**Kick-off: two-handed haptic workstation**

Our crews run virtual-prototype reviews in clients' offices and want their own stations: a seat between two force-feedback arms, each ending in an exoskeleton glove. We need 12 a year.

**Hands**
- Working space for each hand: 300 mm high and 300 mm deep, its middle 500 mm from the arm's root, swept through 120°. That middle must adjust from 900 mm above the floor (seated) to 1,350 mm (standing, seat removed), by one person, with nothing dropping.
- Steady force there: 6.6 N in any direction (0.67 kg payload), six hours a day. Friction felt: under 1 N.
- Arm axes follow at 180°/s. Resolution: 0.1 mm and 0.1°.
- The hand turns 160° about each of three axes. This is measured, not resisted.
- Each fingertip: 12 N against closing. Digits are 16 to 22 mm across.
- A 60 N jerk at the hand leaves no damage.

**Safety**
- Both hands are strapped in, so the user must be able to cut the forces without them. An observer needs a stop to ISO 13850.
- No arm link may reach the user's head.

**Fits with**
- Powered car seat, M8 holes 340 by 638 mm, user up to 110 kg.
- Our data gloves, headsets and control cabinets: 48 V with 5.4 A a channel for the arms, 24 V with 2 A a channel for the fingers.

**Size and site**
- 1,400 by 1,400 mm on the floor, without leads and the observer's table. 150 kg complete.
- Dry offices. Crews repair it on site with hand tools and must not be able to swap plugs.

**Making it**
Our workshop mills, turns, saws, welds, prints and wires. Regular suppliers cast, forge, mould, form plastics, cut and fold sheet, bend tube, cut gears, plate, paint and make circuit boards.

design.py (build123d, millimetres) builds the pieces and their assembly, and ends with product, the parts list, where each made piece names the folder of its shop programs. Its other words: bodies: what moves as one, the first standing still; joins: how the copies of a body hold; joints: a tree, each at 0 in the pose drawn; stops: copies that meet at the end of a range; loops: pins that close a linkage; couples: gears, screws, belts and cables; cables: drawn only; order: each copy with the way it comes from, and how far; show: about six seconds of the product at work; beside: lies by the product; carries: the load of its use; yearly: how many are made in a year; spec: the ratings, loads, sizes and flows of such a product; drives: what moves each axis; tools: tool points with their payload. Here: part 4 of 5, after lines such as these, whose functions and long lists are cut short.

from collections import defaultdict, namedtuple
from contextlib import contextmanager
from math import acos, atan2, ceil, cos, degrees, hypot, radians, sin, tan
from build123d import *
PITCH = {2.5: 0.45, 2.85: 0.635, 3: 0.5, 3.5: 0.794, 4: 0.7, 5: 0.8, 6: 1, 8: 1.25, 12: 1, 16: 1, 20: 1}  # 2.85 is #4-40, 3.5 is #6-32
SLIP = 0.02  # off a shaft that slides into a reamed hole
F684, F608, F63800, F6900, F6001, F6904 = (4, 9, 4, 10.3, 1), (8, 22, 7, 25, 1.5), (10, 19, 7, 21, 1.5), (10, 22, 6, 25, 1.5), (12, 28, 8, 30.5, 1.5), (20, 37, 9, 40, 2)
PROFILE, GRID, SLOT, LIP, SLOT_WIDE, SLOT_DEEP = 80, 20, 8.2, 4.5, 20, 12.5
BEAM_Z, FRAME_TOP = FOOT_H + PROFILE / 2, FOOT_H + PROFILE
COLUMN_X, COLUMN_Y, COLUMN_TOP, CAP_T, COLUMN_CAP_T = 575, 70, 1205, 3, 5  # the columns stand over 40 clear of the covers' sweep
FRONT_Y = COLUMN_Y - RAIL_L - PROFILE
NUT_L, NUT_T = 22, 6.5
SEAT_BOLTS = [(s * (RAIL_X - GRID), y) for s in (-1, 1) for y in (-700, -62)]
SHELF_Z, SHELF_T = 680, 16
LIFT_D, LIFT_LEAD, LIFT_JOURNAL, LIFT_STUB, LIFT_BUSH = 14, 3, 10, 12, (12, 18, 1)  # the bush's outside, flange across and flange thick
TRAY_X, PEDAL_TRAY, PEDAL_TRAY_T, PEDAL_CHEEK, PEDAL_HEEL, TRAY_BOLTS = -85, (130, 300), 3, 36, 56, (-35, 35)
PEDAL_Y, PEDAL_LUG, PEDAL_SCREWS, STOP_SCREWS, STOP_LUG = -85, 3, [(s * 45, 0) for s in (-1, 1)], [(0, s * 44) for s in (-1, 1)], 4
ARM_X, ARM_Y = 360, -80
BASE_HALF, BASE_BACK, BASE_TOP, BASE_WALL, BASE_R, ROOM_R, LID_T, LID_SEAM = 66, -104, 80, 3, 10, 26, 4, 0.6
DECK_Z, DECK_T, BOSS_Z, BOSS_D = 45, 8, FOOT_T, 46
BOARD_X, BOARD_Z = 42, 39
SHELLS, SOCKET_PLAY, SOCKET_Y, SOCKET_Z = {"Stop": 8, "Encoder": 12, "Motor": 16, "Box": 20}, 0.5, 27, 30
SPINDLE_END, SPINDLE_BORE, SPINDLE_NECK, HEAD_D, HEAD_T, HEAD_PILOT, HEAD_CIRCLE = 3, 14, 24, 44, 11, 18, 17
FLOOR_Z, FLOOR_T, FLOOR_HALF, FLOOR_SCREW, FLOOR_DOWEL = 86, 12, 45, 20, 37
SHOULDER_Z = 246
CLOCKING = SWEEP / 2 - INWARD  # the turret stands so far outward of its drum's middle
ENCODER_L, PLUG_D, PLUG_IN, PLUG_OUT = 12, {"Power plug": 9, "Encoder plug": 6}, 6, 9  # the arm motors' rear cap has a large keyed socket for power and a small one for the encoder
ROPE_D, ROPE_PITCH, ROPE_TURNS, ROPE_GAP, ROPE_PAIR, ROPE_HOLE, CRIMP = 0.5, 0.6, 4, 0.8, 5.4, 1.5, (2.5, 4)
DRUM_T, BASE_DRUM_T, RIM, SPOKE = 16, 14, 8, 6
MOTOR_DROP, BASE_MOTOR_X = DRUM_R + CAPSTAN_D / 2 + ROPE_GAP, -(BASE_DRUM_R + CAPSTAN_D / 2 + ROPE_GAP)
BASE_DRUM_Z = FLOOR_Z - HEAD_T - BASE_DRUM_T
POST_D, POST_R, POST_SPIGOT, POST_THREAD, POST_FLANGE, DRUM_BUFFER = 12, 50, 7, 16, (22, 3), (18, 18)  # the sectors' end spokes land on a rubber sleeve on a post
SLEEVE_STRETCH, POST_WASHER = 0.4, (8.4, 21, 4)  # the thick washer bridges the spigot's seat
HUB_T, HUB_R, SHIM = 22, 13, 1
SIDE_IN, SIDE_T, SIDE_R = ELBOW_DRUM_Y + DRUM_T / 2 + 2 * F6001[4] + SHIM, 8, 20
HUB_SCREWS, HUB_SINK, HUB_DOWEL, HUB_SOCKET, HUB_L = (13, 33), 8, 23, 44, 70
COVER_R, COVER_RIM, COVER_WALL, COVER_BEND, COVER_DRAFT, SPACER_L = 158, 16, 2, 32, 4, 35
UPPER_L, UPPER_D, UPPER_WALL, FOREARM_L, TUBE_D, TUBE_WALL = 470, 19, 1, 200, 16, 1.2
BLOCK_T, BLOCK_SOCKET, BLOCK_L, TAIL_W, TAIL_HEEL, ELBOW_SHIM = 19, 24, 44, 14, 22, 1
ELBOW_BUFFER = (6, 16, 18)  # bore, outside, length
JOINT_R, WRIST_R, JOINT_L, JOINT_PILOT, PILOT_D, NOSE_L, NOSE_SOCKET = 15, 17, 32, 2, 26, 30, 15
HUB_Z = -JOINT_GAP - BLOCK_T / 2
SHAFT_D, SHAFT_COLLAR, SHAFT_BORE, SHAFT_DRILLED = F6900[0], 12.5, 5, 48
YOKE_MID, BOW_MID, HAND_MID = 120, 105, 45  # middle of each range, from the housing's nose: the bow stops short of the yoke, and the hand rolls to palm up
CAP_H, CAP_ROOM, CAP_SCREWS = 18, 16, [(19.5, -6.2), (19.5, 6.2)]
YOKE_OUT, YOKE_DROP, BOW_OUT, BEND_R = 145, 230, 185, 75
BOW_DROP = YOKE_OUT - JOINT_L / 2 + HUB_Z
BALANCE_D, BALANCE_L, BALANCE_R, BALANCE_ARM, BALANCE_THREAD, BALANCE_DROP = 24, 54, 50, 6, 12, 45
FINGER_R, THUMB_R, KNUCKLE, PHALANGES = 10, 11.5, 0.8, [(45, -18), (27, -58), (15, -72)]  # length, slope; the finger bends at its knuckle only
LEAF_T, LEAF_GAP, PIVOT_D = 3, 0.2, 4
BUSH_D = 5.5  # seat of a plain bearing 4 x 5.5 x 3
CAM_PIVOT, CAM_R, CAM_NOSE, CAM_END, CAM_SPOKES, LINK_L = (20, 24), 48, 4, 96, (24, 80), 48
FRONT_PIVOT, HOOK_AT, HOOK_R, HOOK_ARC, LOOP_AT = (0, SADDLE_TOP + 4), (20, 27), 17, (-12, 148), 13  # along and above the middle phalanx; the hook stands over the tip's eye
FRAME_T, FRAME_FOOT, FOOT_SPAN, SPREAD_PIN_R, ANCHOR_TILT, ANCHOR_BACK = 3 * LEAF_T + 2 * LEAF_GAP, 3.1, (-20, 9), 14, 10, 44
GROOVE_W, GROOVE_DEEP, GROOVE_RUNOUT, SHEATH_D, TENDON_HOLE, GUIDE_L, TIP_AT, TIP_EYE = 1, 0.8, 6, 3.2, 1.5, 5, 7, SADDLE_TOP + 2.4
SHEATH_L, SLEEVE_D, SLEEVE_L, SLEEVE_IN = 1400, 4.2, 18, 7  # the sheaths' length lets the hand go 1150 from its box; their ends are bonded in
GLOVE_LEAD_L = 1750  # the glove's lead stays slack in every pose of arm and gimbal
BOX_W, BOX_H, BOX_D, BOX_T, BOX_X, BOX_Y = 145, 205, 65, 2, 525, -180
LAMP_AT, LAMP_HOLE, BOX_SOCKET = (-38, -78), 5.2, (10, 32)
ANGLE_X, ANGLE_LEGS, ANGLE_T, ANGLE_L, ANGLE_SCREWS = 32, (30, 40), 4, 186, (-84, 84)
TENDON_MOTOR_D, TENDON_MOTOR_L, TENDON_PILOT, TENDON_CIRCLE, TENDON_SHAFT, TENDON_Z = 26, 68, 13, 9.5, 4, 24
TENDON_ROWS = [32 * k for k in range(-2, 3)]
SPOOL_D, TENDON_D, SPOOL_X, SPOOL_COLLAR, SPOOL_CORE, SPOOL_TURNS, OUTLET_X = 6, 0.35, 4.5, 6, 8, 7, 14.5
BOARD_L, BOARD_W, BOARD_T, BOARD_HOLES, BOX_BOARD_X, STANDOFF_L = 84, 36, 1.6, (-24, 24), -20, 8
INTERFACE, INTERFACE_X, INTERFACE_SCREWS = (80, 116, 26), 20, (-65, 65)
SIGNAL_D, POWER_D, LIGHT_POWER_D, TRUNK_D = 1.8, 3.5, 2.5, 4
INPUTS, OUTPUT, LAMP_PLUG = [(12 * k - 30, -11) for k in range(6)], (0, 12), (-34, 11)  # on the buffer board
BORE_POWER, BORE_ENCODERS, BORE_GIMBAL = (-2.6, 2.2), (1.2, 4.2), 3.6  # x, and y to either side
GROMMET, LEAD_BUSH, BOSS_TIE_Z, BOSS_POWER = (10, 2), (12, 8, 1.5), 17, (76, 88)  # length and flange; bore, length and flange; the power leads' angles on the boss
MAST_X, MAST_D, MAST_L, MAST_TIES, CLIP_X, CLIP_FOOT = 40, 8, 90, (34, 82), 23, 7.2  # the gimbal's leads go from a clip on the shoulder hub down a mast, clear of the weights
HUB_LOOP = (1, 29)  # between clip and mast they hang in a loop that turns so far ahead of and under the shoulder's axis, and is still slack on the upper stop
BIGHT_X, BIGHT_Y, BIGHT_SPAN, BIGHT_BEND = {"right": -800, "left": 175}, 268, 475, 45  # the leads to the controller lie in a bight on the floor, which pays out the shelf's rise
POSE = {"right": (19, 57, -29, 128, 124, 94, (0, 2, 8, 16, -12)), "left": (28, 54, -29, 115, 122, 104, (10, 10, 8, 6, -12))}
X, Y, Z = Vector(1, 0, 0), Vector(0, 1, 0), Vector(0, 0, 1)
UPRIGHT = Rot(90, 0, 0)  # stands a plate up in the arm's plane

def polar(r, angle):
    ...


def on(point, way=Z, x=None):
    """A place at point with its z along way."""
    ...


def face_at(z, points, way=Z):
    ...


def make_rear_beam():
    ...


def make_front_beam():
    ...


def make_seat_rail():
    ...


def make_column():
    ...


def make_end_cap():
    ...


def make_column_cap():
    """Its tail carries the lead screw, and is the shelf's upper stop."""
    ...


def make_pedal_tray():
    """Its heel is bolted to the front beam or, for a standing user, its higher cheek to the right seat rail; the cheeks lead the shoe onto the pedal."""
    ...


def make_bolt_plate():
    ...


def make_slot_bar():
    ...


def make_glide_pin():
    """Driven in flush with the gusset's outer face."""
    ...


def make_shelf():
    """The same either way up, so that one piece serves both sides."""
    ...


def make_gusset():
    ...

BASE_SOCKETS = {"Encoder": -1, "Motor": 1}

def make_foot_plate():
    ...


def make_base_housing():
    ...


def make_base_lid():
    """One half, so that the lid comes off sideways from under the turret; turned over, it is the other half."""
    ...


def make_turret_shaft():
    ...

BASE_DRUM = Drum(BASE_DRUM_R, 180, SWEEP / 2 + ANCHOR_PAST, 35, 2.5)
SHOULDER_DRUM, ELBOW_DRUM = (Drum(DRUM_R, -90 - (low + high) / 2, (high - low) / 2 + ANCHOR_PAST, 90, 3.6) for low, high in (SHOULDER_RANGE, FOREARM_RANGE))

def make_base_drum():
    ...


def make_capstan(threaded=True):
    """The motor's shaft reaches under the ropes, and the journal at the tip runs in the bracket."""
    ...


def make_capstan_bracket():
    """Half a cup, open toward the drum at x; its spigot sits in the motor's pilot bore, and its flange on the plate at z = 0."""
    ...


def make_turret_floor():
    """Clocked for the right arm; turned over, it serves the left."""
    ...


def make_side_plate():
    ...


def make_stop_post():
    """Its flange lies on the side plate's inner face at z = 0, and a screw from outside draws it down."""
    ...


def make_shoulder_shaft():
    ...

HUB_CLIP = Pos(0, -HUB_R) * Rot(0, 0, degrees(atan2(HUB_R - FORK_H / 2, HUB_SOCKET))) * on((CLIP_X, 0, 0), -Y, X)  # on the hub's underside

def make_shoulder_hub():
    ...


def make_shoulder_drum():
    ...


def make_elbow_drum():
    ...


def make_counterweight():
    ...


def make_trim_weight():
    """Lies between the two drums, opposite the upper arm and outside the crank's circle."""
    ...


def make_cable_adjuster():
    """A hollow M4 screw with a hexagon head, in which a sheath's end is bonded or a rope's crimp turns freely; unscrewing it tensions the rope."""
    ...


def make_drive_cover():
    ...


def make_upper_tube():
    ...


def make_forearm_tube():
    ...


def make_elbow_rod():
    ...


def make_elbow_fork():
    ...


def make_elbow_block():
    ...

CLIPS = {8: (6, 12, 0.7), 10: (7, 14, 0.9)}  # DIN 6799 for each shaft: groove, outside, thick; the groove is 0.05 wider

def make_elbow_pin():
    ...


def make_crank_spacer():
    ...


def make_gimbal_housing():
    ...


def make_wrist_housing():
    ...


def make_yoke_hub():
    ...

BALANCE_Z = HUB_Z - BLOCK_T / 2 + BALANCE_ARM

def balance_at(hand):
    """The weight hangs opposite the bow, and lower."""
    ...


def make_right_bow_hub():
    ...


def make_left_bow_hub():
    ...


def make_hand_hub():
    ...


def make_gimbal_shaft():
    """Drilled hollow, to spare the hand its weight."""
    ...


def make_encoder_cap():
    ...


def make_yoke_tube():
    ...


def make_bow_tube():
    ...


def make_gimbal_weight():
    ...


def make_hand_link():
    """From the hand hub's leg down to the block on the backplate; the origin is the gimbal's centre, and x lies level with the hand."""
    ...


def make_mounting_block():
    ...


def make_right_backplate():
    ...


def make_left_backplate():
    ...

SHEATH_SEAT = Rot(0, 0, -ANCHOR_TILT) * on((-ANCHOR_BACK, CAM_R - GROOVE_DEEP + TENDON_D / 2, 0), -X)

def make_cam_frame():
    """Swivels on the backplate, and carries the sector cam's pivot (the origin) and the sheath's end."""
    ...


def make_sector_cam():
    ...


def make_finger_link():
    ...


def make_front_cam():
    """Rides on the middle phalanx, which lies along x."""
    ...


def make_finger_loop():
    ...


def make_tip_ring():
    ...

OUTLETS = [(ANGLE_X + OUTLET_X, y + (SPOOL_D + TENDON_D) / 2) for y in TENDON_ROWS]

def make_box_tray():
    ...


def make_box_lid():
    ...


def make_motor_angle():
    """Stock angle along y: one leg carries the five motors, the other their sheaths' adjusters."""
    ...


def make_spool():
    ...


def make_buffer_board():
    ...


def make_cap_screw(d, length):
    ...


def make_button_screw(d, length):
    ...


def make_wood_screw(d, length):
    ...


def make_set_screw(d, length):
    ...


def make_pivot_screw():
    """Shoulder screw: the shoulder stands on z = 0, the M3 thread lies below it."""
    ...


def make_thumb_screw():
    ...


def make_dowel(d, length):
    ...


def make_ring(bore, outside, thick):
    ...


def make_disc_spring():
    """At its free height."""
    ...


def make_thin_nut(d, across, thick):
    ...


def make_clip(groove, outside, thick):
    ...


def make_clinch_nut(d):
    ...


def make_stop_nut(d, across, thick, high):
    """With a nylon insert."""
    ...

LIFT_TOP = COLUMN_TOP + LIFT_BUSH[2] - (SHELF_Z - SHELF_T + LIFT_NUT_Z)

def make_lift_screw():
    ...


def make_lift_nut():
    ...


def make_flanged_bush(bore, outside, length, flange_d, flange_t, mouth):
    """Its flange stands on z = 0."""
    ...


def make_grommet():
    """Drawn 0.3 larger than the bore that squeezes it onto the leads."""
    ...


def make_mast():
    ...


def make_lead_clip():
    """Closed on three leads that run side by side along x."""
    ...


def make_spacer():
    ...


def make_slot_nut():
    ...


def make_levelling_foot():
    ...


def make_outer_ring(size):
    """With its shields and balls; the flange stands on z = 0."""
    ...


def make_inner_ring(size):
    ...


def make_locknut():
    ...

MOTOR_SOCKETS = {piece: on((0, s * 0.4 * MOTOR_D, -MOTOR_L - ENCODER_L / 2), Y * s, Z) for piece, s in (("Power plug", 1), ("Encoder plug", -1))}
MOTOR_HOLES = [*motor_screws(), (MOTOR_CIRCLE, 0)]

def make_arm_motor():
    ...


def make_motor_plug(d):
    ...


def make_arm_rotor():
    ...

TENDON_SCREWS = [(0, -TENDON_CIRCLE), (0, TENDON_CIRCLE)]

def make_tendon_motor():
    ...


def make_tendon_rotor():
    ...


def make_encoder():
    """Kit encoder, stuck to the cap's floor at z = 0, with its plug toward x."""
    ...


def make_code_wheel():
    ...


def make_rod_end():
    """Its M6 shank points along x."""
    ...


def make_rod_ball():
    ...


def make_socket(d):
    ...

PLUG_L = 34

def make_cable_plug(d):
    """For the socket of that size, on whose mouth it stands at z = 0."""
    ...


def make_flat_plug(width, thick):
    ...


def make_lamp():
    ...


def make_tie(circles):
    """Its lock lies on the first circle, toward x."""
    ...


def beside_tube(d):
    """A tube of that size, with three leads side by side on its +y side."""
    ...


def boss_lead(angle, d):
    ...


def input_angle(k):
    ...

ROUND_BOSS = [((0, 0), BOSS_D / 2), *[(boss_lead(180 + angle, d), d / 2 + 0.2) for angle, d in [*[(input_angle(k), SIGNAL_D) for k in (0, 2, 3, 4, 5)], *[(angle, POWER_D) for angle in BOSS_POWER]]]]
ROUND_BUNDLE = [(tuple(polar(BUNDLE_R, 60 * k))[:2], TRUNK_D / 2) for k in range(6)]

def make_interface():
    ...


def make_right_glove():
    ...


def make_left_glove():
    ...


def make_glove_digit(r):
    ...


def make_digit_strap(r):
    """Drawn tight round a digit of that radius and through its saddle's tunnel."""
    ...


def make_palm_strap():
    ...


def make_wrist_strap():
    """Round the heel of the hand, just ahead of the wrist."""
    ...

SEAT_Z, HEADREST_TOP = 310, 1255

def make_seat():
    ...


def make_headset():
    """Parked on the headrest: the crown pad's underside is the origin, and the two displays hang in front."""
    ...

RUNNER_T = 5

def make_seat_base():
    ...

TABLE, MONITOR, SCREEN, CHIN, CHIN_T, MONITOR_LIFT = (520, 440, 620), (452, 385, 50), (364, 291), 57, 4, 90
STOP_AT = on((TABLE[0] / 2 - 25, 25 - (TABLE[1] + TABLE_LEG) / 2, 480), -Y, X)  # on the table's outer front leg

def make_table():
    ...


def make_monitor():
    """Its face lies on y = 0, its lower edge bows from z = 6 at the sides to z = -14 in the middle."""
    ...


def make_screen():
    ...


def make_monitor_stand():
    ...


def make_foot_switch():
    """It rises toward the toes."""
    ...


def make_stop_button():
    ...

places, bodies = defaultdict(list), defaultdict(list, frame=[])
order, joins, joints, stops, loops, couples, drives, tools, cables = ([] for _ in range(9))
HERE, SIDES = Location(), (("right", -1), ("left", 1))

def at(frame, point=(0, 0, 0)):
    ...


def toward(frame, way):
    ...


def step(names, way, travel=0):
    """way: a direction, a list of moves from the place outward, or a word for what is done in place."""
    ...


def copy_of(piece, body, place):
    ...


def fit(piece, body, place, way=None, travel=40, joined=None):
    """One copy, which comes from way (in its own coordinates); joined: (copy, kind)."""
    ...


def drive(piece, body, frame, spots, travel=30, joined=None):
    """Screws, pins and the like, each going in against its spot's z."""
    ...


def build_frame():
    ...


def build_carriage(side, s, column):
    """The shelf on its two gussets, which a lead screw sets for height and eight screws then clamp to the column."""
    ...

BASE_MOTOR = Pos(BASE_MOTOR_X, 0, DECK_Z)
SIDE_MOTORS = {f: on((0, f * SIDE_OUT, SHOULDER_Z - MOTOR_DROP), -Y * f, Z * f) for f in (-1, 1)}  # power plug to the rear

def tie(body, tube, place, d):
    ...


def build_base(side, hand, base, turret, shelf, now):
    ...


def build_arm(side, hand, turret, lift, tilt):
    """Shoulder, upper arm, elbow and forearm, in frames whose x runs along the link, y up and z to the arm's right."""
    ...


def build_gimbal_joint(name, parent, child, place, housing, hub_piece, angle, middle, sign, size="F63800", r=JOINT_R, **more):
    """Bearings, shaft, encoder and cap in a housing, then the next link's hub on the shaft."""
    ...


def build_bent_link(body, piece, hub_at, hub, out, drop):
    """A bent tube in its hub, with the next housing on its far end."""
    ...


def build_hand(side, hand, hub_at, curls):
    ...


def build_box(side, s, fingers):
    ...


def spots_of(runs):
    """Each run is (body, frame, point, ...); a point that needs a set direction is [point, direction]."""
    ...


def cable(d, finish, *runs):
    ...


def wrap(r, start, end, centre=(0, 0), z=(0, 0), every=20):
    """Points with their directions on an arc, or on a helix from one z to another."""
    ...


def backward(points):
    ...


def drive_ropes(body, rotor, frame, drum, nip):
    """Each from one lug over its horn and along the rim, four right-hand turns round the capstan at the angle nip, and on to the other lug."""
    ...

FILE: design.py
def along_bend(body, tube, hub_at, out, drop):
    """The leads' way on the outside of a bent tube, from its far end to its hub, under three ties, or two on a short drop."""
    centre, off = Vector(out - BEND_R, HUB_Z - BEND_R), (TUBE_D + SIGNAL_D) / 2 + 0.1
    plane, first = hub_at * UPRIGHT, 0 if drop > 2 * BEND_R else 35
    points = wrap(BEND_R + off, first, 90, centre, every=31) + [[(56, HUB_Z + off), -X]]
    ties = [on(centre + polar(BEND_R, 55), polar(1, 145), Z), on((62, HUB_Z), -X, Z)]
    if not first:
        points.insert(0, [(out + off, HUB_Z - drop + 90), Y])
        ties.append(on((out, HUB_Z - drop + 110), Y, Z))
    for spot in ties:
        tie(body, tube, plane * spot, TUBE_D)
    return body, plane, *points


def gimbal_leads(side, hand, f):
    """Three leads side by side, from the gimbal's encoders over each joint's axis and down the mast and the hollow turret shaft to the buffer board."""
    bow, yoke, fore, upper, turret, fixed = (f"{side} {name}" for name in ("bow", "yoke", "forearm", "upper arm", "turret", "shelf"))
    plug, crown = [(29, JOINT_L + CAP_ROOM - 5), X], JOINT_L + CAP_H
    climb = [(44, 0, -hand * 8), *[(spot.X, z, -hand * spot.Y) for spot, z in ((polar(27, 55), 18), (polar(24, 55), crown - 2))]]  # on the side that never meets the yoke
    over = ([(0, crown + 12), X], (36, crown + 6))
    above, below = (TUBE_D + SIGNAL_D) / 2 + 0.1, -(UPPER_D + SIGNAL_D) / 2 - 0.1
    beside_mast, floor_top = MAST_X - (MAST_D + SIGNAL_D) / 2 - 0.1, FLOOR_Z + FLOOR_T
    for body, tube, frame, d, spots in ((fore, f["forearm_tube"], f["fore"], TUBE_D, [on((x, 0), -X, Z) for x in (78, 118)]), (upper, f["upper_tube"], f["upper"], UPPER_D, [on((x, 0), X, Z) for x in (100, 170, 270, 370)])):
        for spot in spots:
            tie(body, tube, frame * spot, d)
    way = [(*along_bend(bow, f["bow_tube"], f["bow_at"], BOW_OUT, BOW_DROP), *climb), (yoke, f["pitch_at"] * UPRIGHT, *over),
           (*along_bend(yoke, f["yoke_tube"], f["yoke_at"], YOKE_OUT, YOKE_DROP), (37, HUB_Z + 2, hand * 18), (20, HUB_Z - 22, hand * 10)),
           (fore, f["wrist"] * UPRIGHT, (0, HUB_Z - 30), (8, HUB_Z - 12, hand * 24), (24, 20, hand * 23), (44, 37, hand * 13)),
           (fore, f["fore"], [(124, above), -X], [(70, above), -X], (34, 14, 18)), (upper, f["upper"], (UPPER_L, 0, 27), (UPPER_L - 45, -14, 19), [(UPPER_L - 90, below), -X], [(92, below), -X], [(HUB_L, -13), -X]),
           (upper, f["upper"] * HUB_CLIP * UPRIGHT, *[[(x, 1 + SIGNAL_D / 2), -X] for x in (5, -5, -15)]),
           (turret, f["turret"] * UPRIGHT, [(HUB_LOOP[0], SHOULDER_Z - HUB_LOOP[1]), -Y], [(18, SHOULDER_Z - 45), polar(1, -15)],
            *[[(beside_mast, floor_top + z), -Y] for z in (MAST_TIES[1] + 4, MAST_TIES[0] - 4)],
            [(beside_mast - 14, floor_top + 16), -X], [(BORE_GIMBAL, floor_top + GROMMET[1]), -Y], [(BORE_GIMBAL, floor_top - GROMMET[0]), -Y])]
    for k, (body, housing, skip) in enumerate(((bow, "roll_at", 0), (yoke, "pitch_at", 2), (fore, "wrist", 4))):
        across = Pos(0, 0, (k - 1) * (SIGNAL_D + 0.1))
        cable(SIGNAL_D, "grey rubber", (body, f[housing] * UPRIGHT, plug), *[(b, frame * across, *points) for b, frame, *points in way[skip:]],
              to_board(fixed, f, (BORE_GIMBAL, -across.position.Z), (4, 3, 2)[k]))


def up_the_boss(start, angle, d):
    """From the turret shaft's lower end in a loop round its locknut, and up the boss under the tie."""
    start, end = Vector(start), boss_lead(angle, d)
    out, r = (end - start).normalized(), max((end - start).length / 2, 3.6 * d)
    loop = [[start + out * r * (1 - cos(radians(a))) + Z * (1 - r * sin(radians(a))), out * sin(radians(a)) - Z * cos(radians(a))] for a in range(0, 181, 45)]
    return *loop, [end + Z * (BOSS_TIE_Z + 2), Z]


def to_board(body, f, start, k):
    """On to the k-th input of the board in the base."""
    return body, f["base"], *up_the_boss(start, input_angle(k), SIGNAL_D), [(BOARD_X + INPUTS[k][1], INPUTS[k][0], BOARD_Z - BOARD_T), Z]


def motor_leads(side, f):
    turret, fixed, floor_top = f"{side} turret", f"{side} shelf", FLOOR_Z + FLOOR_T
    plug = lambda body, motor, piece: (body, motor * MOTOR_SOCKETS[piece], [(0, 0, PLUG_OUT), Z])
    inlet = lambda s, dy, dz: [[(BASE_MOTOR_X, s * (SOCKET_Y + 5) + dy, SOCKET_Z + dz), -X], [(BASE_BACK + 12, s * SOCKET_Y + dy, SOCKET_Z + dz), -X]]
    for s, angle in zip((1, -1), BOSS_POWER):
        inward = lambda m: [[(m * 47, s * 110, 115), -Y * s], [(m * 46, s * 74, 110), -Y * s], [(m * 52, s * 36, 108), -Y * s], (m * 40, s * 12, 108)]
        power, encoder = ((x, s * y) for x, y in (BORE_POWER, BORE_ENCODERS))
        gripped = lambda spot: [[(*spot, floor_top + z), -Z] for z in (GROMMET[1], -GROMMET[0])]
        cable(POWER_D, BLACK, plug(turret, f["turret"] * SIDE_MOTORS[s], "Power plug"), (turret, f["turret"], *inward(-1), [(-16.5, s * 3, 114), X], *gripped(power)),
              (fixed, f["base"], *up_the_boss(power, angle, POWER_D), [(s * 2 - 14, 28 + s * 2, SOCKET_Z + 7), (-1, 0.2, 0)], *inlet(1, s * 1.9, 2)))
        cable(SIGNAL_D, BLACK, plug(turret, f["turret"] * SIDE_MOTORS[s], "Encoder plug"), (turret, f["turret"], *inward(1), [(11, s * 5, 109), -X], *gripped(encoder)),
              to_board(fixed, f, encoder, 5 * (s > 0)))
    cable(POWER_D, BLACK, plug(fixed, f["base"] * BASE_MOTOR, "Power plug"),
          (fixed, f["base"], [(BASE_MOTOR_X, 45, -24), Z], [(BASE_MOTOR_X, 44, -13), Z], [(-60, 44, -1), (1.7, 0, 1)], [(-49, 43, 4), (1.7, -0.1, 1)], [(-43, 41, 15), (0, -0.2, 1)],
           [(-56, 36, SOCKET_Z - 1.5), (-1, -0.4, 0)], *inlet(1, 0, -1.5)))
    y, x = INPUTS[1][0], BOARD_X + INPUTS[1][1]
    cable(SIGNAL_D, BLACK, plug(fixed, f["base"] * BASE_MOTOR, "Encoder plug"),
          (fixed, f["base"], [(BASE_MOTOR_X, -40, -28), Z], (BASE_MOTOR_X + 3, -40, -3), (-46, -38, 8), (8, -36, 14), [(x, y, 30), Z], [(x, y, BOARD_Z - BOARD_T), Z]))
    cable(TRUNK_D, BLACK, (fixed, f["base"], [(BOARD_X + OUTPUT[1], OUTPUT[0], BOARD_Z - BOARD_T), -Z], (52, -14, 14), (28, -46, 14), (-18, -42, 26), *inlet(-1, 0, 0)))
    out = 1 if side == "left" else -1
    for kind, s in BASE_SOCKETS.items():  # from the base's two sockets over the shelf's rear edge
        floor_lead(f"{kind} lead plug", out * 520 + s * 18, (fixed, f["base"], [(BASE_BACK - 13 - PLUG_L, s * SOCKET_Y, SOCKET_Z), -X], (-215, s * SOCKET_Y, 12)),
                   ("frame", HERE, (out * 380 + s * 10, 168, 590), (out * 450 + s * 8, 176, 480), (out * 500 + s * 14, 186, 200)), side=side)


def box_leads(side, s, f):
    body, box, face = f"{side} shelf", f["box"], BOX_T + TENDON_Z
    pad = lambda p: [(p[1] - BOX_BOARD_X, p[0], BOX_D - STANDOFF_L - BOARD_T), Z]
    inlet = lambda dx, dz: [(BOX_SOCKET[0] + dx, BOX_H / 2 - 12, BOX_SOCKET[1] + dz), Y]
    end = ANGLE_X - TENDON_MOTOR_L
    for k, y in enumerate(TENDON_ROWS):
        x, plug = end + 2 + 3 * k, pad(INPUTS[k])
        cable(SIGNAL_D, BLACK, (body, box, [(end - ENCODER_L, y, face), -X], [(end - ENCODER_L - 9, y, face + 9), Z], [(end - ENCODER_L, y, face + 18), X], [(plug[0][0] - 10, plug[0][1], face + 19), X], plug))
        cable(LIGHT_POWER_D, BLACK, (body, box, [(x, y, face - TENDON_MOTOR_D / 2), -Z], [(x, y + 2.8, 6.2), (0, 1, -1)], [(x, y + 9.6, 3.4), Y], *[[(x, 74, 3.4), Y]] * (k < 4), [(x + 8, 85, 11), (1, 0, 1)],
                                     [(k - 2, 80, 21 + k), (1, 0, 0.7)], inlet(k - 2, k - 5)))
    cable(TRUNK_D, BLACK, (body, box, backward([pad(OUTPUT)])[0], [(31, 4, 45.5), (-0.3, 1, -1)], [(27, 15, 41.4), (-0.4, 1, 0)], [(12, 64, 43), Y], inlet(0, 4)))
    for pole, colour in ((-1, "red rubber"), (1, BLACK)):
        cable(1.2, colour, (body, box, [(LAMP_AT[0] + pole, LAMP_AT[1], BOX_T + 5), Z], (pole - 34, -85, 26), (-12, pole - 80, 44), (18, pole - 46, 45), pad((LAMP_PLUG[0] + pole, LAMP_PLUG[1]))))
    floor_lead("Box lead plug", s * (BOX_X - 90), (body, f["inlet"], [(0, 0, 13 + PLUG_L), Z]),
               ("frame", HERE, (s * (BOX_X - 40), -120, 250), (s * (BOX_X - 80), -10, 125), (s * (BOX_X - 90), 120, 108)), d=8, side=side)


def hanging(side, k, start, end, length, sag):
    """The runs of the bundle's k-th strand from the hand to the box, through the bundle's tie and a free loop that makes up its length."""
    shift, slack, tied = polar(5.5, 60 * k) + Z * (6 - 4 * k), 0, [Vector(BUNDLE[side]) + ROUND_BUNDLE[k][0], -Z]
    for _ in range(16):
        runs = [*start, (f"{side} shelf", HERE, tied, *[Vector(point) + shift + Vector(sag) * share * slack for point, share in HANG[side]]), *end]
        points = [point for _, point, _ in spots_of(runs)]
        slack += (length - sum((b - a).length for a, b in zip(points, points[1:]))) / 2
    return runs


def tendon(side, hand, f, finger, k):
    """From the tip ring over both cams, through the PTFE-lined sheath and the adjuster, and round the spool, from which a closing finger draws up to seven turns."""
    name, shelf = finger["name"], f"{side} shelf"
    big, small, core = CAM_R - GROOVE_DEEP + TENDON_D / 2 + 0.05, HOOK_R - GROOVE_DEEP + TENDON_D / 2 + 0.05, (SPOOL_D + TENDON_D) / 2 + 0.03
    hook, ring = finger["root"].inverse() * finger["middle"] * Pos(HOOK_AT), finger["tip"] * Pos(0, TIP_EYE)
    span, eye = hook.position, at((finger["middle"] * Pos(HOOK_AT)).inverse() * ring)
    leave, slope = degrees(atan2(span.Y, span.X) + acos((big - small) / span.length)), degrees(atan2(toward(hook, X).Y, toward(hook, X).X))
    arrive = degrees(atan2(eye.Y, eye.X) + acos(small / eye.length))
    x, y = OUTLETS[k]
    shift, thumb = polar(5.5, 60 * k), [(-112, hand * 62, 58), (-104, hand * 8, 92)] if k == 4 else []
    gather = (f"{side} hand", f["palm_at"], *thumb, (-74 - 4 * k, -hand * 54, 70 + 3 * k), (-66 + shift.X, -hand * (86 + shift.Y), 16))  # over the hand's little-finger side
    sheath = hanging(side, k, [(f"{name} frame", finger["root"] * SHEATH_SEAT, [(0, 0, 0.1 - SLEEVE_IN), Z], [(0, 0, SLEEVE_L - SLEEVE_IN + 1), Z]), gather],
                     [(shelf, f["box"], (x + hand * 20, y + 28, -62 + 4 * k), [(x, y, -22), Z], [(x, y, -2.6), Z])], SHEATH_L, SAG[side])
    cable(SHEATH_D, BLACK, *sheath)
    cable(TENDON_D, "white plastic", (f"{name} finger", ring, [(0, 0.7, 0), Z], [(-0.6, 2.5, LEAF_T / 2 + 0.3), Y]), (f"{name} finger", finger["middle"], *wrap(small, arrive, leave - slope, HOOK_AT)),
          (f"{name} cam", finger["root"], *wrap(big, leave, 90 - ANCHOR_TILT)), *sheath,
          (f"{name} spool", f["angle"] * on((OUTLET_X, TENDON_ROWS[k], TENDON_Z), X, Y), *wrap(core, 0, 360 * SPOOL_TURNS, z=(0, SPOOL_TURNS * 0.4), every=91)))


BLACK = "black rubber"
# Where each bundle is tied; the loops' points, each with its share of the slack, and the way in which the slack hangs
BUNDLE = {"right": (-316, -405, 735), "left": (230, -385, 735)}
HANG = {"right": [((-326, -325, 520), 0.4), ((-350, -290, 428), 0.95), ((-390, -290, 424), 1), ((-425, -245, 450), 0.04)],
        "left": [((215, -335, 560), 0), ((266, -315, 456), 0), ((340, -285, 425), 0.35), ((400, -275, 415), 1), ((470, -270, 420), 0.9), ((540, -250, 440), 0.05)]}
SAG = {"right": (-0.27, 0.91, -0.3), "left": (0, 0.8, -0.6)}
GLOVE_SAG = (0, 0.9, -0.44)  # the glove lead's longer loop passes over the rear beam


def wire(side, hand, fingers, f):
    sweep_in, lift, tilt, *_ = POSE[side]
    drive_ropes(f"{side} turret", f"{side} base rotor", f["spindle"] * Pos(0, 0, BASE_DRUM_Z + BASE_DRUM_T / 2), BASE_DRUM, 180 - hand * (sweep_in + CLOCKING))
    drive_ropes(f"{side} upper arm", f"{side} shoulder rotor", f["arm_drum"], SHOULDER_DRUM, -90 - lift)
    drive_ropes(f"{side} elbow drum", f"{side} elbow rotor", f["fore_drum"], ELBOW_DRUM, -90 - tilt)
    gimbal_leads(side, hand, f)
    motor_leads(side, f)
    box_leads(side, -hand, f)
    fit("Bundle tie", f"{side} shelf", Pos(BUNDLE[side]), "tied")
    for k, finger in enumerate(fingers):
        tendon(side, hand, f, finger, k)
    cable(TRUNK_D, BLACK, *hanging(side, 5, [(f"{side} hand", f["palm_at"], [(-136, -hand * 37.5, -5), -Y * hand], [(-140, -hand * 60, -26), (-0.3, -hand * 0.1, -1)])],
                                   [(f"{side} shelf", f["interface"], (10, 150, -8), [(25, 105, 14), -Y], [(25, INTERFACE[1] / 2, 14), -Y])], GLOVE_LEAD_L, GLOVE_SAG))


def build_station():
    columns = build_frame()
    for side, s in SIDES:
        sweep_in, lift, tilt, yoke, bow, roll, curls = POSE[side]
        hand, base = -s, Pos(s * ARM_X, ARM_Y, SHELF_Z) * Rot(0, 0, -90)
        turret = base * Rot(0, 0, hand * sweep_in)
        shelf = build_carriage(side, s, columns[side])
        spindle = build_base(side, hand, base, turret, shelf, hand * sweep_in)
        f, housing = build_arm(side, hand, turret, lift, tilt)
        # The yoke swings freely and has no counterweight: its axis is plumb with the forearm 30 degrees down, and the user's hand holds 0.3 N m when that is level.
        f["yoke_at"], hub = build_gimbal_joint(f"{side} yoke", f"{side} forearm", f"{side} yoke", f["wrist"], housing, "Yoke hub", yoke, YOKE_MID, hand, "F6900", WRIST_R, holds_by="hand")
        f["pitch_at"], f["yoke_tube"], housing = build_bent_link(f"{side} yoke", "Yoke tube", f["yoke_at"], hub, YOKE_OUT, YOKE_DROP)
        # The bow swings freely, and its counterweight balances only a quarter of it: the user's hand holds it as drawn with 0.3 N m, and let go it sinks to its stop pin.
        f["bow_at"], hub = build_gimbal_joint(f"{side} bow", f"{side} yoke", f"{side} bow", f["pitch_at"], housing, f"{side.title()} bow hub", bow, BOW_MID, hand, holds_by="hand")
        fit("Gimbal weight", f"{side} bow", f["bow_at"] * Pos(balance_at(hand) + Z * BALANCE_Z), Z, 10)
        drive("Button screw M5x16", f"{side} bow", f["bow_at"], face_at(BALANCE_Z - BALANCE_ARM, [balance_at(hand)], -Z), 18)
        f["roll_at"], f["bow_tube"], housing = build_bent_link(f"{side} bow", "Bow tube", f["bow_at"], hub, BOW_OUT, BOW_DROP)
        hub_at, hub = build_gimbal_joint(f"{side} hand", f"{side} bow", f"{side} hand", f["roll_at"], housing, "Hand hub", roll, HAND_MID, hand)
        f["palm_at"], fingers = build_hand(side, hand, hub_at, curls)
        f.update(build_box(side, s, fingers), base=base, turret=turret, spindle=spindle)
        wire(side, hand, fingers, f)
    build_surroundings()


FLOOR_PLUGS = {**{f"{kind} lead plug": d / 2 + 2 for kind, d in SHELLS.items()}, "Video plug": 8, "Seat plug": 6}  # each one's axis above the floor


def bight(side, x, z):
    """Out along the floor and back to the plug at x; a side's three leads lie one inside the other."""
    r = (BIGHT_X[side] + BIGHT_SPAN - x) / 3
    return [[(x - 2 * BIGHT_BEND, BIGHT_Y - r, z), -X], *wrap(r, 270, 90, (BIGHT_X[side], BIGHT_Y), (z, z), 46), [(x - BIGHT_BEND, BIGHT_Y + r, z), X]]


def floor_lead(piece, x, *runs, d=6, side=None):
    """A lead that ends in a plug on the floor behind the station; side: the shelf that it rises with."""
    plug, z = on((x, 420, FLOOR_PLUGS[piece]), -Y, Z), d / 2 + 1
    fit(piece, "frame", plug, X, 30)
    cable(d, BLACK, *runs, ("frame", HERE, *(bight(side, x, z) if side else [[(x, 310, z), Y]])), ("frame", plug, [(0, 0, PLUG_L), -Z]))


def build_surroundings():
    step([copy_of("Seat base", "frame", HERE), seat_copy := copy_of("Seat", "frame", HERE)], -Y, 900)
    drive("Button screw M8x16", "frame", HERE, face_at(FRAME_TOP + RUNNER_T, SEAT_BOLTS), 18)
    crown = Pos(0, -112, HEADREST_TOP)
    fit("Headset", "frame", crown, Z, 120, (seat_copy, "rests"))
    for s in (-1, 1):  # each display's lead loops up to the box on the brow
        cable(4, "white plastic", ("frame", crown, [(s * 58, -126, -17.5), Z], [(s * 44, -113, 13), (-s, 0.6, 0.35)], [(s * 26, -106, 14), -X * s]))
    tray = Pos(TRAY_X, FRONT_Y - (PROFILE + PEDAL_TRAY[1]) / 2)
    pedal = tray * Pos(0, PEDAL_Y, PEDAL_TRAY_T)
    fit("Pedal tray", "frame", tray, -Y, 20)
    for piece, out in (("Washer M8", 0), ("Button screw M8x16", 1.6)):
        drive(piece, "frame", tray, [on((x, PEDAL_TRAY[1] / 2 - PEDAL_TRAY_T - out, BEAM_Z - GRID), -Y) for x in TRAY_BOLTS])
    fit("Foot switch", "frame", pedal, Z, 40)
    drive("Button screw M4x6", "frame", pedal, face_at(PEDAL_LUG, PEDAL_SCREWS), 12)
    floor_lead("Stop lead plug", -300, ("frame", pedal, [(0, -50, 10), -Y], (-12, -88, 4), (-62, -105, 0.5), [(-90, -60, 0.5), Y]), ("frame", HERE, (-200, FRONT_Y, 3.5), (-290, -450, 3.5)))
    floor_lead("Video plug", 0, ("frame", HERE, [(0, -24, HEADREST_TOP - 50), -Z], (0, -12, 900), (0, 90, 350), (0, 180, 50)))
    floor_lead("Seat plug", 80, ("frame", HERE, [(80, -165, 170), Y], (80, 20, 135), (80, 130, 112), (80, 210, 25)))
    table_at = Pos(565, -1430) * Rot(0, 0, -4)  # beyond the reach of the left hand and its gimbal
    table = fit("Monitor table", "frame", table_at, Z, 130)
    button = table_at * STOP_AT
    fit("Stop button", "frame", button, Z, 20)
    drive("Wood screw 4x20", "frame", button, face_at(STOP_LUG, STOP_SCREWS), 24)
    floor_lead("Stop lead plug", 820, ("frame", button, [(22, -34, 26), -Y], (36, -300, 20)), ("frame", HERE, [(850, -1600, 20), Y], [(860, -1320, 4), Y]))
    stand = Pos(580, -1434, TABLE[2]) * Rot(0, 0, -13)
    screen = stand * Pos(-10, -30, MONITOR_LIFT + 6)
    step([foot := copy_of("Monitor stand", "frame", stand), copy_of("Monitor", "frame", screen), copy_of("Screen", "frame", screen)], Z, 30)
    joins.append([foot, table, "rests"])
    floor_lead("Video plug", 720, ("frame", screen, [(150, MONITOR[2], 40), Y]), ("frame", HERE, (735, -1210, 660), (735, -1140, 400), [(730, -1060, 20), Y], [(730, -800, 4), Y]))


build_station()


def copies(piece, shape):
    return [place * shape for place in places[piece]]


if __name__ == "__main__":
    assembly = Compound(children=[
        *copies("Rear beam", make_rear_beam()),  # Rear beam
        *copies("Column", make_column()),  # Column
        *copies("Seat rail", make_seat_rail()),  # Seat rail
        *copies("Front beam", make_front_beam()),  # Front beam
        *copies("End cap", make_end_cap()),  # End cap
        *copies("Slot bar", make_slot_bar()),  # Slot bar
        *copies("Gusset", make_gusset()),  # Gusset
        *copies("Shelf", make_shelf()),  # Shelf
        *copies("Base housing", make_base_housing()),  # Base housing
        *copies("Buffer board", make_buffer_board()),  # Buffer board
        *copies("Capstan", make_capstan()),  # Capstan
        *copies("Turret shaft", make_turret_shaft()),  # Turret shaft
        *copies("Base drum", make_base_drum()),  # Base drum
        *copies("Cable adjuster", make_cable_adjuster()),  # Cable adjuster
        *copies("Foot plate", make_foot_plate()),  # Foot plate
        *copies("Turret floor", make_turret_floor()),  # Turret floor
        *copies("Base lid", make_base_lid()),  # Base lid
        *copies("Side plate", make_side_plate()),  # Side plate
        *copies("Shoulder hub", make_shoulder_hub()),  # Shoulder hub
        *copies("Upper tube", make_upper_tube()),  # Upper tube
        *copies("Elbow fork", make_elbow_fork()),  # Elbow fork
        *copies("Shoulder drum", make_shoulder_drum()),  # Shoulder drum
        *copies("Trim weight", make_trim_weight()),  # Trim weight
        *copies("Counterweight", make_counterweight()),  # Counterweight
        *copies("Shoulder shaft", make_shoulder_shaft()),  # Shoulder shaft
        *copies("Elbow drum", make_elbow_drum()),  # Elbow drum
        *copies("Capstan bracket", make_capstan_bracket()),  # Capstan bracket
        *copies("Elbow block", make_elbow_block()),  # Elbow block
        *copies("Forearm tube", make_forearm_tube()),  # Forearm tube
        *copies("Wrist housing", make_wrist_housing()),  # Wrist housing
        *copies("Elbow pin", make_elbow_pin()),  # Elbow pin
        *copies("Elbow rod", make_elbow_rod()),  # Elbow rod
        *copies("Crank spacer", make_crank_spacer()),  # Crank spacer
        *copies("Drive cover", make_drive_cover()),  # Drive cover
        *copies("Gimbal shaft", make_gimbal_shaft()),  # Gimbal shaft
        *copies("Encoder cap", make_encoder_cap()),  # Encoder cap
        *copies("Yoke hub", make_yoke_hub()),  # Yoke hub
        *copies("Yoke tube", make_yoke_tube()),  # Yoke tube

        *copies("Gimbal housing", make_gimbal_housing()),  # Gimbal housing
        *copies("Right bow hub", make_right_bow_hub()),  # Right bow hub
        *copies("Gimbal weight", make_gimbal_weight()),  # Gimbal weight
        *copies("Bow tube", make_bow_tube()),  # Bow tube
        *copies("Hand hub", make_hand_hub()),  # Hand hub
        *copies("Right backplate", make_right_backplate()),  # Right backplate
        *copies("Mounting block", make_mounting_block()),  # Mounting block
        *copies("Cam frame", make_cam_frame()),  # Cam frame
        *copies("Sector cam", make_sector_cam()),  # Sector cam
        *copies("Finger link", make_finger_link()),  # Finger link
        *copies("Front cam", make_front_cam()),  # Front cam
        *copies("Finger loop", make_finger_loop()),  # Finger loop
        *copies("Hand link", make_hand_link()),  # Hand link
        *copies("Tip ring", make_tip_ring()),  # Tip ring
        *copies("Box tray", make_box_tray()),  # Box tray
        *copies("Motor angle", make_motor_angle()),  # Motor angle
        *copies("Spool", make_spool()),  # Spool
        *copies("Box lid", make_box_lid()),  # Box lid
        *copies("Left bow hub", make_left_bow_hub()),  # Left bow hub
        *copies("Left backplate", make_left_backplate()),  # Left backplate
        *copies("Bolt plate", make_bolt_plate()),  # Bolt plate
        *copies("Glide pin", make_glide_pin()),  # Glide pin
        *copies("Stop post", make_stop_post()),  # Stop post
        *copies("Column cap", make_column_cap()),  # Column cap
        *copies("Pedal tray", make_pedal_tray()),  # Pedal tray
        *copies("Arm motor", make_arm_motor()),  # Arm motor
        *copies("Arm rotor", make_arm_rotor()),  # Arm rotor
        *copies("Bundle tie", make_tie(ROUND_BUNDLE)),  # Bundle tie
        *copies("Cable tie 8", make_tie(beside_tube(MAST_D))),  # Cable tie 8
        *copies("Cable tie 16", make_tie(beside_tube(TUBE_D))),  # Cable tie 16
        *copies("Cable tie 19", make_tie(beside_tube(UPPER_D))),  # Cable tie 19
        *copies("Cable tie 46", make_tie(ROUND_BOSS)),  # Cable tie 46
        *copies("Clinch nut M3", make_clinch_nut(3)),  # Clinch nut M3
        *copies("Clinch nut M5", make_clinch_nut(5)),  # Clinch nut M5
        *copies("Clip 6", make_clip(*CLIPS[F608[0]])),  # Clip 6
        *copies("Clip 7", make_clip(*CLIPS[SHAFT_D])),  # Clip 7
        *copies("Code wheel", make_code_wheel()),  # Code wheel
        *copies("Box lead plug", make_cable_plug(SHELLS["Box"])),  # Box lead plug
        *copies("Encoder lead plug", make_cable_plug(SHELLS["Encoder"])),  # Encoder lead plug
        *copies("Motor lead plug", make_cable_plug(SHELLS["Motor"])),  # Motor lead plug
        *copies("Stop lead plug", make_cable_plug(SHELLS["Stop"])),  # Stop lead plug
        *copies("Seat plug", make_flat_plug(22, 12)),  # Seat plug
        *copies("Video plug", make_flat_plug(34, 16)),  # Video plug
        *copies("Disc spring", make_disc_spring()),  # Disc spring
        *copies("Cover spacer", make_spacer()),  # Cover spacer
        *copies("Drum buffer", make_ring(POST_D, *DRUM_BUFFER)),  # Drum buffer
        *copies("Elbow buffer", make_ring(ELBOW_BUFFER[0] - 0.1, *ELBOW_BUFFER[1:])),  # Elbow buffer
        *copies("Encoder plug", make_motor_plug(PLUG_D["Encoder plug"])),  # Encoder plug
        *copies("F608 inner ring", make_inner_ring(F608)),  # F608 inner ring
        *copies("F608 outer ring", make_outer_ring(F608)),  # F608 outer ring
        *copies("F6904 inner ring", make_inner_ring(F6904)),  # F6904 inner ring
        *copies("F6904 outer ring", make_outer_ring(F6904)),  # F6904 outer ring
        *copies("F684 inner ring", make_inner_ring(F684)),  # F684 inner ring
        *copies("F684 outer ring", make_outer_ring(F684)),  # F684 outer ring
        *copies("F6900 inner ring", make_inner_ring(F6900)),  # F6900 inner ring
        *copies("F6900 outer ring", make_outer_ring(F6900)),  # F6900 outer ring
        *copies("F63800 inner ring", make_inner_ring(F63800)),  # F63800 inner ring
        *copies("F63800 outer ring", make_outer_ring(F63800)),  # F63800 outer ring
        *copies("Finger strap", make_digit_strap(FINGER_R)),  # Finger strap
        *copies("F6001 inner ring", make_inner_ring(F6001)),  # F6001 inner ring
        *copies("F6001 outer ring", make_outer_ring(F6001)),  # F6001 outer ring
        *copies("Foot switch", make_foot_switch()),  # Foot switch
        *copies("Gimbal encoder", make_encoder()),  # Gimbal encoder
        *copies("Glove finger", make_glove_digit(FINGER_R)),  # Glove finger
        *copies("Glove interface", make_interface()),  # Glove interface
        *copies("Glove thumb", make_glove_digit(THUMB_R)),  # Glove thumb
        *copies("Headset", make_headset()),  # Headset
        *copies("Left glove", make_left_glove()),  # Left glove
        *copies("Lead bush", make_flanged_bush(LEAD_BUSH[0], SPINDLE_BORE + 0.06, LEAD_BUSH[1], HEAD_PILOT, LEAD_BUSH[2], 1.4)),  # Lead bush
        *copies("Lead clip", make_lead_clip()),  # Lead clip
        *copies("Lead grommet", make_grommet()),  # Lead grommet
        *copies("Lead mast", make_mast()),  # Lead mast
        *copies("Levelling foot", make_levelling_foot()),  # Levelling foot
        *copies("Lift bush", make_flanged_bush(LIFT_JOURNAL, LIFT_BUSH[0] + 0.06, COLUMN_CAP_T, *LIFT_BUSH[1:], 0.3)),  # Lift bush
        *copies("Lift nut", make_lift_nut()),  # Lift nut
        *copies("Lift screw", make_lift_screw()),  # Lift screw
        *copies("Locknut", make_locknut()),  # Locknut
        *copies("Monitor", make_monitor()),  # Monitor
        *copies("Monitor stand", make_monitor_stand()),  # Monitor stand
        *copies("Monitor table", make_table()),  # Monitor table
        *copies("Box socket", make_socket(SHELLS["Box"])),  # Box socket
        *copies("Encoder socket", make_socket(SHELLS["Encoder"])),  # Encoder socket
        *copies("Motor socket", make_socket(SHELLS["Motor"])),  # Motor socket
        *copies("Palm strap", make_palm_strap()),  # Palm strap
        *copies("Panel nut M12", make_thin_nut(12, 15, 3)),  # Panel nut M12
        *copies("Panel nut M16", make_thin_nut(16, 19, 3)),  # Panel nut M16
        *copies("Panel nut M20", make_thin_nut(20, 24, 3)),  # Panel nut M20
        *copies("Pivot bush", make_ring(PIVOT_D, BUSH_D + 0.03, LEAF_T)),  # Pivot bush
        *copies("Pivot screw", make_pivot_screw()),  # Pivot screw
        *copies("Power lamp", make_lamp()),  # Power lamp
        *copies("Power plug", make_motor_plug(PLUG_D["Power plug"])),  # Power plug
        *copies("Right glove", make_right_glove()),  # Right glove
        *copies("Rod end", make_rod_end()),  # Rod end
        *copies("Rod end ball", make_rod_ball()),  # Rod end ball
        *copies("Rope crimp", make_ring(ROPE_D, *CRIMP)),  # Rope crimp
        *copies("Screen", make_screen()),  # Screen
        *copies("Seat", make_seat()),  # Seat
        *copies("Seat base", make_seat_base()),  # Seat base
        *copies("Sheath ferrule", make_ring(SHEATH_D, SLEEVE_D, SLEEVE_L)),  # Sheath ferrule
        *copies("Shim 12", make_ring(12, 18, SHIM)),  # Shim 12
        *copies("Shim 8", make_ring(8, 12, ELBOW_SHIM)),  # Shim 8
        *copies("Slot nut", make_slot_nut()),  # Slot nut
        *copies("Standoff M3x8", make_ring(3, 4.2, STANDOFF_L)),  # Standoff M3x8
        *copies("Stop button", make_stop_button()),  # Stop button
        *copies("Stop nut M6", make_stop_nut(6, 10, 5.2, 7)),  # Stop nut M6
        *copies("Stop nut M8", make_stop_nut(8, 13, 6.8, 9.2)),  # Stop nut M8
        *copies("Stop pin 3x6", make_dowel(3, 6)),  # Stop pin 3x6
        *copies("Stop pin 3x10", make_dowel(3, 10)),  # Stop pin 3x10
        *copies("Stop pin 8x20", make_dowel(8, 20)),  # Stop pin 8x20
        *copies("Tendon guide", make_ring(0.6, TENDON_HOLE - 2 * SLIP, GUIDE_L)),  # Tendon guide
        *copies("Tendon motor", make_tendon_motor()),  # Tendon motor
        *copies("Tendon rotor", make_tendon_rotor()),  # Tendon rotor
        *copies("Thin nut M4", make_thin_nut(4, 7, 2)),  # Thin nut M4
        *copies("Thin nut M6", make_thin_nut(6, 10, 3)),  # Thin nut M6
        *copies("Thumb screw", make_thumb_screw()),  # Thumb screw
        *copies("Thumb strap", make_digit_strap(THUMB_R)),  # Thumb strap
        *copies("Thick washer M8", make_ring(*POST_WASHER)),  # Thick washer M8
        *copies("Washer M8", make_ring(8.4, 16, 1.6)),  # Washer M8
        *copies("Wrist strap", make_wrist_strap()),  # Wrist strap
        *copies("Button screw M3x6", make_button_screw(3, 6)),  # Button screw M3x6
        *copies("Button screw M3x8", make_button_screw(3, 8)),  # Button screw M3x8
        *copies("Button screw M3x10", make_button_screw(3, 10)),  # Button screw M3x10
        *copies("Button screw M3x16", make_button_screw(3, 16)),  # Button screw M3x16
        *copies("Button screw M4x6", make_button_screw(4, 6)),  # Button screw M4x6
        *copies("Button screw M4x10", make_button_screw(4, 10)),  # Button screw M4x10
        *copies("Button screw M4x12", make_button_screw(4, 12)),  # Button screw M4x12
        *copies("Button screw M5x16", make_button_screw(5, 16)),  # Button screw M5x16
        *copies("Button screw M6x25", make_button_screw(6, 25)),  # Button screw M6x25
        *copies("Button screw M6x30", make_button_screw(6, 30)),  # Button screw M6x30
        *copies("Button screw M8x12", make_button_screw(8, 12)),  # Button screw M8x12
        *copies("Button screw M8x16", make_button_screw(8, 16)),  # Button screw M8x16
        *copies("Dowel 2x18", make_dowel(2, 18)),  # Dowel 2x18
        *copies("Dowel 3x22", make_dowel(3, 22)),  # Dowel 3x22
        *copies("Dowel 3x28", make_dowel(3, 28)),  # Dowel 3x28
        *copies("Dowel 5x20", make_dowel(5, 20)),  # Dowel 5x20
        *copies("Dowel 6x32", make_dowel(6, 32)),  # Dowel 6x32
        *copies("Screw M2.5x20", make_cap_screw(2.5, 20)),  # Screw M2.5x20
        *copies("Screw M3x8", make_cap_screw(3, 8)),  # Screw M3x8
        *copies("Screw M3x14", make_cap_screw(3, 14)),  # Screw M3x14
        *copies("Screw M3x20", make_cap_screw(3, 20)),  # Screw M3x20
        *copies("Screw M4x16", make_cap_screw(4, 16)),  # Screw M4x16
        *copies("Screw M4x20", make_cap_screw(4, 20)),  # Screw M4x20
        *copies("Screw M5x16", make_cap_screw(5, 16)),  # Screw M5x16
        *copies("Screw M5x20", make_cap_screw(5, 20)),  # Screw M5x20
        *copies("Screw M5x25", make_cap_screw(5, 25)),  # Screw M5x25
        *copies("Screw M5x35", make_cap_screw(5, 35)),  # Screw M5x35
        *copies("Screw M6x25", make_cap_screw(6, 25)),  # Screw M6x25
        *copies("Screw M8x22", make_cap_screw(8, 22)),  # Screw M8x22
        *copies("Screw M8x35", make_cap_screw(8, 35)),  # Screw M8x35
        *copies("Screw M8x50", make_cap_screw(8, 50)),  # Screw M8x50
        *copies("Screw M8x100", make_cap_screw(8, 100)),  # Screw M8x100
        *copies("Set screw M3x4", make_set_screw(3, 4)),  # Set screw M3x4
        *copies("Set screw M4x8", make_set_screw(4, 8)),  # Set screw M4x8
        *copies("Wood screw 4x20", make_wood_screw(4, 20)),  # Wood screw 4x20
    ])


def thread(male, d, start, end, pitch=None):
    return {"male": male, "d": d, "pitch": pitch or PITCH[d], "from": start, "to": end}


def threads_at(spots, d, depth):
    return [thread(False, d, at(spot), at(spot, (0, 0, -depth))) for spot in spots]


def made(material, finish, *names):
    return {name: {"folder": name.lower().replace(" ", "_"), "material": material, "finish": finish} for name in names}


def standard(kind, number):
    return {name: {"bought": f"{number} {name.split()[-1]}"} for name in places if name.startswith(kind)}


ALLOY, SHEET_ALLOY, STAINLESS = "aluminium 6061-T6", "aluminium 5052-H32", "stainless steel 303"
ARM_MOTOR = "DC servomotor 54 x 78, 48 V, 0.48 N m at 2.9 A, 0.9 N m peak at 5.4 A, with 8000-count optical encoder, sockets in key position 1, the elbow's in 2"
KEYS = "key position 1 for the right side and the pedal, 2 for the left side and the stop button"
LIFT = "lead screw Tr14 x 3 with machined end and block nut"
CONTACTS = {"Stop": "4 contacts of 2 A", "Encoder": "17 contacts of 1.5 A", "Motor": "6 contacts of 10 A", "Box": "26 contacts of 2 A"}
TENDON_MOTOR = "coreless DC motor 26 x 68, 24 V, 0.068 N m at 1.9 A, with optical encoder"
KIT_ENCODER, ROD_END = "optical kit encoder 22 mm, 1000 lines, 5 V, bore 6", "ball-bearing rod end M6, male"
DATA_GLOVE, CAR_SEAT, DISPLAY = "data glove with 22 bend sensors, 5 V", "powered car seat on runners", "LCD monitor 18 in"

pieces = {
    **made("aluminium 6063-T6", "aluminium", "Rear beam", "Front beam", "Seat rail", "Column", "Motor angle"),
    **made("steel C45", "zinc steel", "Slot bar"),
    **made("mild steel S235", "zinc steel", "Bolt plate", "Trim weight"),
    **made("mild steel S235", "black paint", "Pedal tray"),
    **made("acetal (POM)", "black plastic", "Glide pin"),
    **made(ALLOY, "aluminium", "End cap", "Shelf", "Gusset", "Foot plate", "Base housing", "Base lid", "Base drum", "Turret floor", "Side plate", "Shoulder hub", "Shoulder drum", "Elbow drum",
           "Elbow rod", "Elbow fork", "Wrist housing", "Gimbal housing", "Encoder cap", "Yoke hub", "Yoke tube", "Right bow hub", "Left bow hub", "Bow tube", "Hand hub", "Hand link", "Spool",
           "Capstan bracket", "Column cap"),
    **made("aluminium 7075-T6", "aluminium", "Upper tube", "Elbow block", "Forearm tube"),
    **made(STAINLESS, "stainless steel", "Turret shaft", "Capstan", "Elbow pin", "Stop post", "Crank spacer", "Gimbal weight", "Counterweight"),
    **made("stainless steel 420", "stainless steel", "Shoulder shaft", "Gimbal shaft"),  # bar bought hardened and tempered, yield 600 MPa
    **made("brass C360", "nickel", "Cable adjuster"),
    **made(ALLOY, "black anodised aluminium", "Mounting block", "Cam frame", "Sector cam", "Finger link", "Front cam"),
    **made(SHEET_ALLOY, "black anodised aluminium", "Right backplate", "Left backplate"),
    **made(SHEET_ALLOY, "black paint", "Box tray", "Box lid"),
    **made("PA12", "black plastic", "Finger loop", "Tip ring"),
    **made("PETG", "clear", "Drive cover"),
    **made("FR4", "green plastic", "Buffer board"),
    **standard("Screw M", "ISO4762"), **standard("Button screw", "ISO7380"), **standard("Set screw", "ISO4026"), **standard("Dowel", "ISO2338"),
    **standard("Washer", "ISO7089"), **standard("Clinch nut", "CLINCH"), **standard("Standoff", "STANDOFF"),
    **standard("Thin nut", "ISO4035"), **standard("Stop nut", "ISO7040"), **standard("Clip", "DIN6799"), **standard("Wood screw", "WOOD"), "Power lamp": {"bought": "LED 5"},
    **{f"{name} {ring} ring": {"bought": f"flanged ball bearing {name}ZZ {size[0]} x {size[1]} x {size[2]}", "material": "bearing steel 100Cr6", "finish": "steel", "grams": grams * share}
       for name, size, grams in (("F684", F684, 1.2), ("F608", F608, 13), ("F63800", F63800, 8), ("F6900", F6900, 11), ("F6001", F6001, 23), ("F6904", F6904, 40))
       for ring, share in (("outer", 0.7), ("inner", 0.3))},
    **{f"Stop pin {size}": {"bought": f"hardened dowel pin ISO 8734 {size}", "material": "bearing steel 100Cr6", "finish": "steel"} for size in ("3x6", "3x10", "8x20")},
    "Tendon guide": {"bought": "ceramic yarn guide bush 0.6 x 1.5 x 5", "material": "ceramic", "finish": "white plastic", "grams": 0.03},
    "Sheath ferrule": {"bought": "sheath ferrule 3.2 x 4.2 x 18", "material": "PA6", "finish": "black plastic"},
    "Shim 8": {"bought": "shim washer 8 x 12 x 1", "material": "steel", "finish": "steel"},
    "Shim 12": {"bought": "shim washer DIN 988 12 x 18 x 1", "material": "steel", "finish": "steel"},
    "Thick washer M8": {"bought": "thick washer DIN 7349 8.4 x 21 x 4", "material": "steel", "finish": "zinc steel"},
    "Disc spring": {"bought": "disc spring DIN 2093 C 8 x 4.2 x 0.2, 35 N at 0.3 high", "material": "stainless spring steel 301", "finish": "stainless steel", "flexible": True},
    **{name: {"bought": f"polyurethane spring sleeve {size}, 90 Shore A", "material": "rubber", "finish": "black rubber"} for name, size in (("Drum buffer", "12 x 18 x 18"), ("Elbow buffer", "6 x 16 x 18"))},
    **{name: {"bought": f"keyed push-in plug {PLUG_D[name] + 2} x 15, {contacts}, key position 1, the elbow motor's 2", "material": "PA6", "finish": "black plastic", "grams": 2}
       for name, contacts in (("Power plug", "2 contacts of 6 A"), ("Encoder plug", "4 contacts of 1 A"))},
    "Locknut": {"bought": "bearing locknut KM4 M20 x 1", "material": "steel", "finish": "blackened steel", "threads": [thread(False, 20, (0, 0, 0), (0, 0, 6), 1)]},
    "Slot nut": {"bought": "T-slot nut, slot 8, M8", "material": "steel", "finish": "zinc steel", "threads": [thread(False, 8, (0, 0, 0), (0, 0, -NUT_T))]},
    "Levelling foot": {"bought": "machine foot 60, M8", "material": "PA6", "finish": "black plastic", "grams": 70, "threads": [thread(True, 8, (0, 0, 0), (0, 0, -11))]},
    "Cover spacer": {"bought": "hexagon spacer M4 x 35, male-female", "material": "aluminium", "finish": "aluminium",
                     "threads": [thread(True, 4, (0, 0, 0), (0, 0, -SIDE_T)), *threads_at([Pos(0, 0, SPACER_L)], 4, 10)]},
    "Pivot screw": {"bought": "precision shoulder screw 4 x 3.4, M3", "material": "stainless steel", "finish": "stainless steel", "threads": [thread(True, 3, (0, 0, 0), (0, 0, -LEAF_T))]},
    "Pivot bush": {"bought": "polymer plain bearing 4 x 5.5 x 3", "material": "POM", "finish": "black plastic"},
    "Thumb screw": {"bought": "knurled thumb screw M3 x 6", "material": "stainless steel", "finish": "stainless steel", "threads": [thread(True, 3, (0, 0, 0), (0, 0, -2 * LEAF_T))]},
    "Arm motor": {"bought": ARM_MOTOR, "material": "steel", "finish": "black paint", "grams": 900, "threads": threads_at(face_at(0, MOTOR_HOLES), 3, 7)},
    "Arm rotor": {"bought": ARM_MOTOR, "material": "steel", "finish": "steel"},
    "Tendon motor": {"bought": TENDON_MOTOR, "material": "steel", "finish": "black paint", "grams": 195, "threads": threads_at(face_at(0, TENDON_SCREWS), 3, 7)},
    "Tendon rotor": {"bought": TENDON_MOTOR, "material": "steel", "finish": "steel"},
    "Gimbal encoder": {"bought": KIT_ENCODER, "material": "PC", "finish": "black plastic", "grams": 5},
    "Code wheel": {"bought": KIT_ENCODER, "material": "PC", "finish": "black plastic", "grams": 1, "flexible": True},
    "Rod end": {"bought": ROD_END, "material": "steel", "finish": "zinc steel", "grams": 16, "threads": [thread(True, 6, (13, 0, 0), (36, 0, 0))]},
    "Rod end ball": {"bought": ROD_END, "material": "steel", "finish": "steel", "grams": 3},
    **{f"{kind} socket": {"bought": f"keyed panel socket M{d}, {CONTACTS[kind]}, {KEYS}", "material": "brass", "finish": "nickel", "grams": 1.2 * d, "threads": [thread(True, d, (0, 0, 0), (0, 0, -12))]}
       for kind, d in SHELLS.items() if f"{kind} socket" in places},
    **{f"Panel nut M{d}": {"bought": f"panel nut M{d} x 1", "material": "brass", "finish": "nickel", "threads": [thread(False, d, (0, 0, 0), (0, 0, 3))]} for d in SHELLS.values() if f"Panel nut M{d}" in places},
    **{f"{kind} lead plug": {"bought": f"keyed cable plug M{d}, {CONTACTS[kind]}, {KEYS}", "material": "PA6", "finish": "black plastic", "grams": 1.5 * d} for kind, d in SHELLS.items()},
    "Video plug": {"bought": "D-sub plug, 15 contacts", "material": "PA6", "finish": "black plastic", "grams": 25},
    "Seat plug": {"bought": "polarised flat plug, 2 contacts, 12 V 15 A", "material": "PA6", "finish": "black plastic", "grams": 15},
    "Lift screw": {"bought": LIFT, "material": "steel C45", "finish": "steel", "grams": 660, "threads": [thread(True, 8, (0, 0, LIFT_TOP), (0, 0, LIFT_TOP + LIFT_STUB))]},
    "Lift nut": {"bought": LIFT, "material": "phosphor bronze", "finish": "bronze"},
    "Lift bush": {"bought": "flanged polymer plain bearing 10 x 12 x 6", "material": "POM", "finish": "black plastic"},
    "Lead bush": {"bought": "nylon cable bush 12 x 14 x 8", "material": "PA6", "finish": "black plastic"},
    "Lead grommet": {"bought": "slit strain-relief grommet 14, for two leads of 3.5 and five of 1.8", "material": "rubber", "finish": "black rubber"},
    "Lead clip": {"bought": "nylon P-clip 6 x 2, for M3", "material": "PA6", "finish": "white plastic"},
    "Lead mast": {"bought": "round spacer 8 x 90, M4 male", "material": "aluminium", "finish": "aluminium", "threads": [thread(True, 4, (0, 0, 0), (0, 0, -8))]},
    "Rope crimp": {"bought": "crimped end stop 2.5 x 4 for 0.5 wire rope", "material": "stainless steel", "finish": "stainless steel"},
    "Glove interface": {"bought": "data glove interface 80 x 116 x 26, 5 V, RS-232", "material": "ABS", "finish": "black plastic", "grams": 200},
    **{name: {"bought": DATA_GLOVE, "material": "fabric", "finish": "black fabric", "grams": 55} for name in ("Right glove", "Left glove")},
    **{name: {"bought": DATA_GLOVE, "material": "fabric", "finish": "#d2a98a plastic", "grams": 6} for name in ("Glove finger", "Glove thumb")},
    **{name: {"bought": f"hook-and-loop strap {size}", "material": "fabric", "finish": "black fabric", "grams": grams}
       for name, size, grams in (("Palm strap", "18 x 220", 6), ("Wrist strap", "12 x 220", 4), ("Finger strap", "7 x 100", 0.3), ("Thumb strap", "7 x 110", 0.3))},
    **{name: {"bought": f"cable tie 3 x {length}", "material": "PA6", "finish": "white plastic", "flexible": True}
       for name, length in (*[(f"Cable tie {d}", 100) for d in (MAST_D, TUBE_D, UPPER_D)], (f"Cable tie {BOSS_D}", 200), ("Bundle tie", 100))},
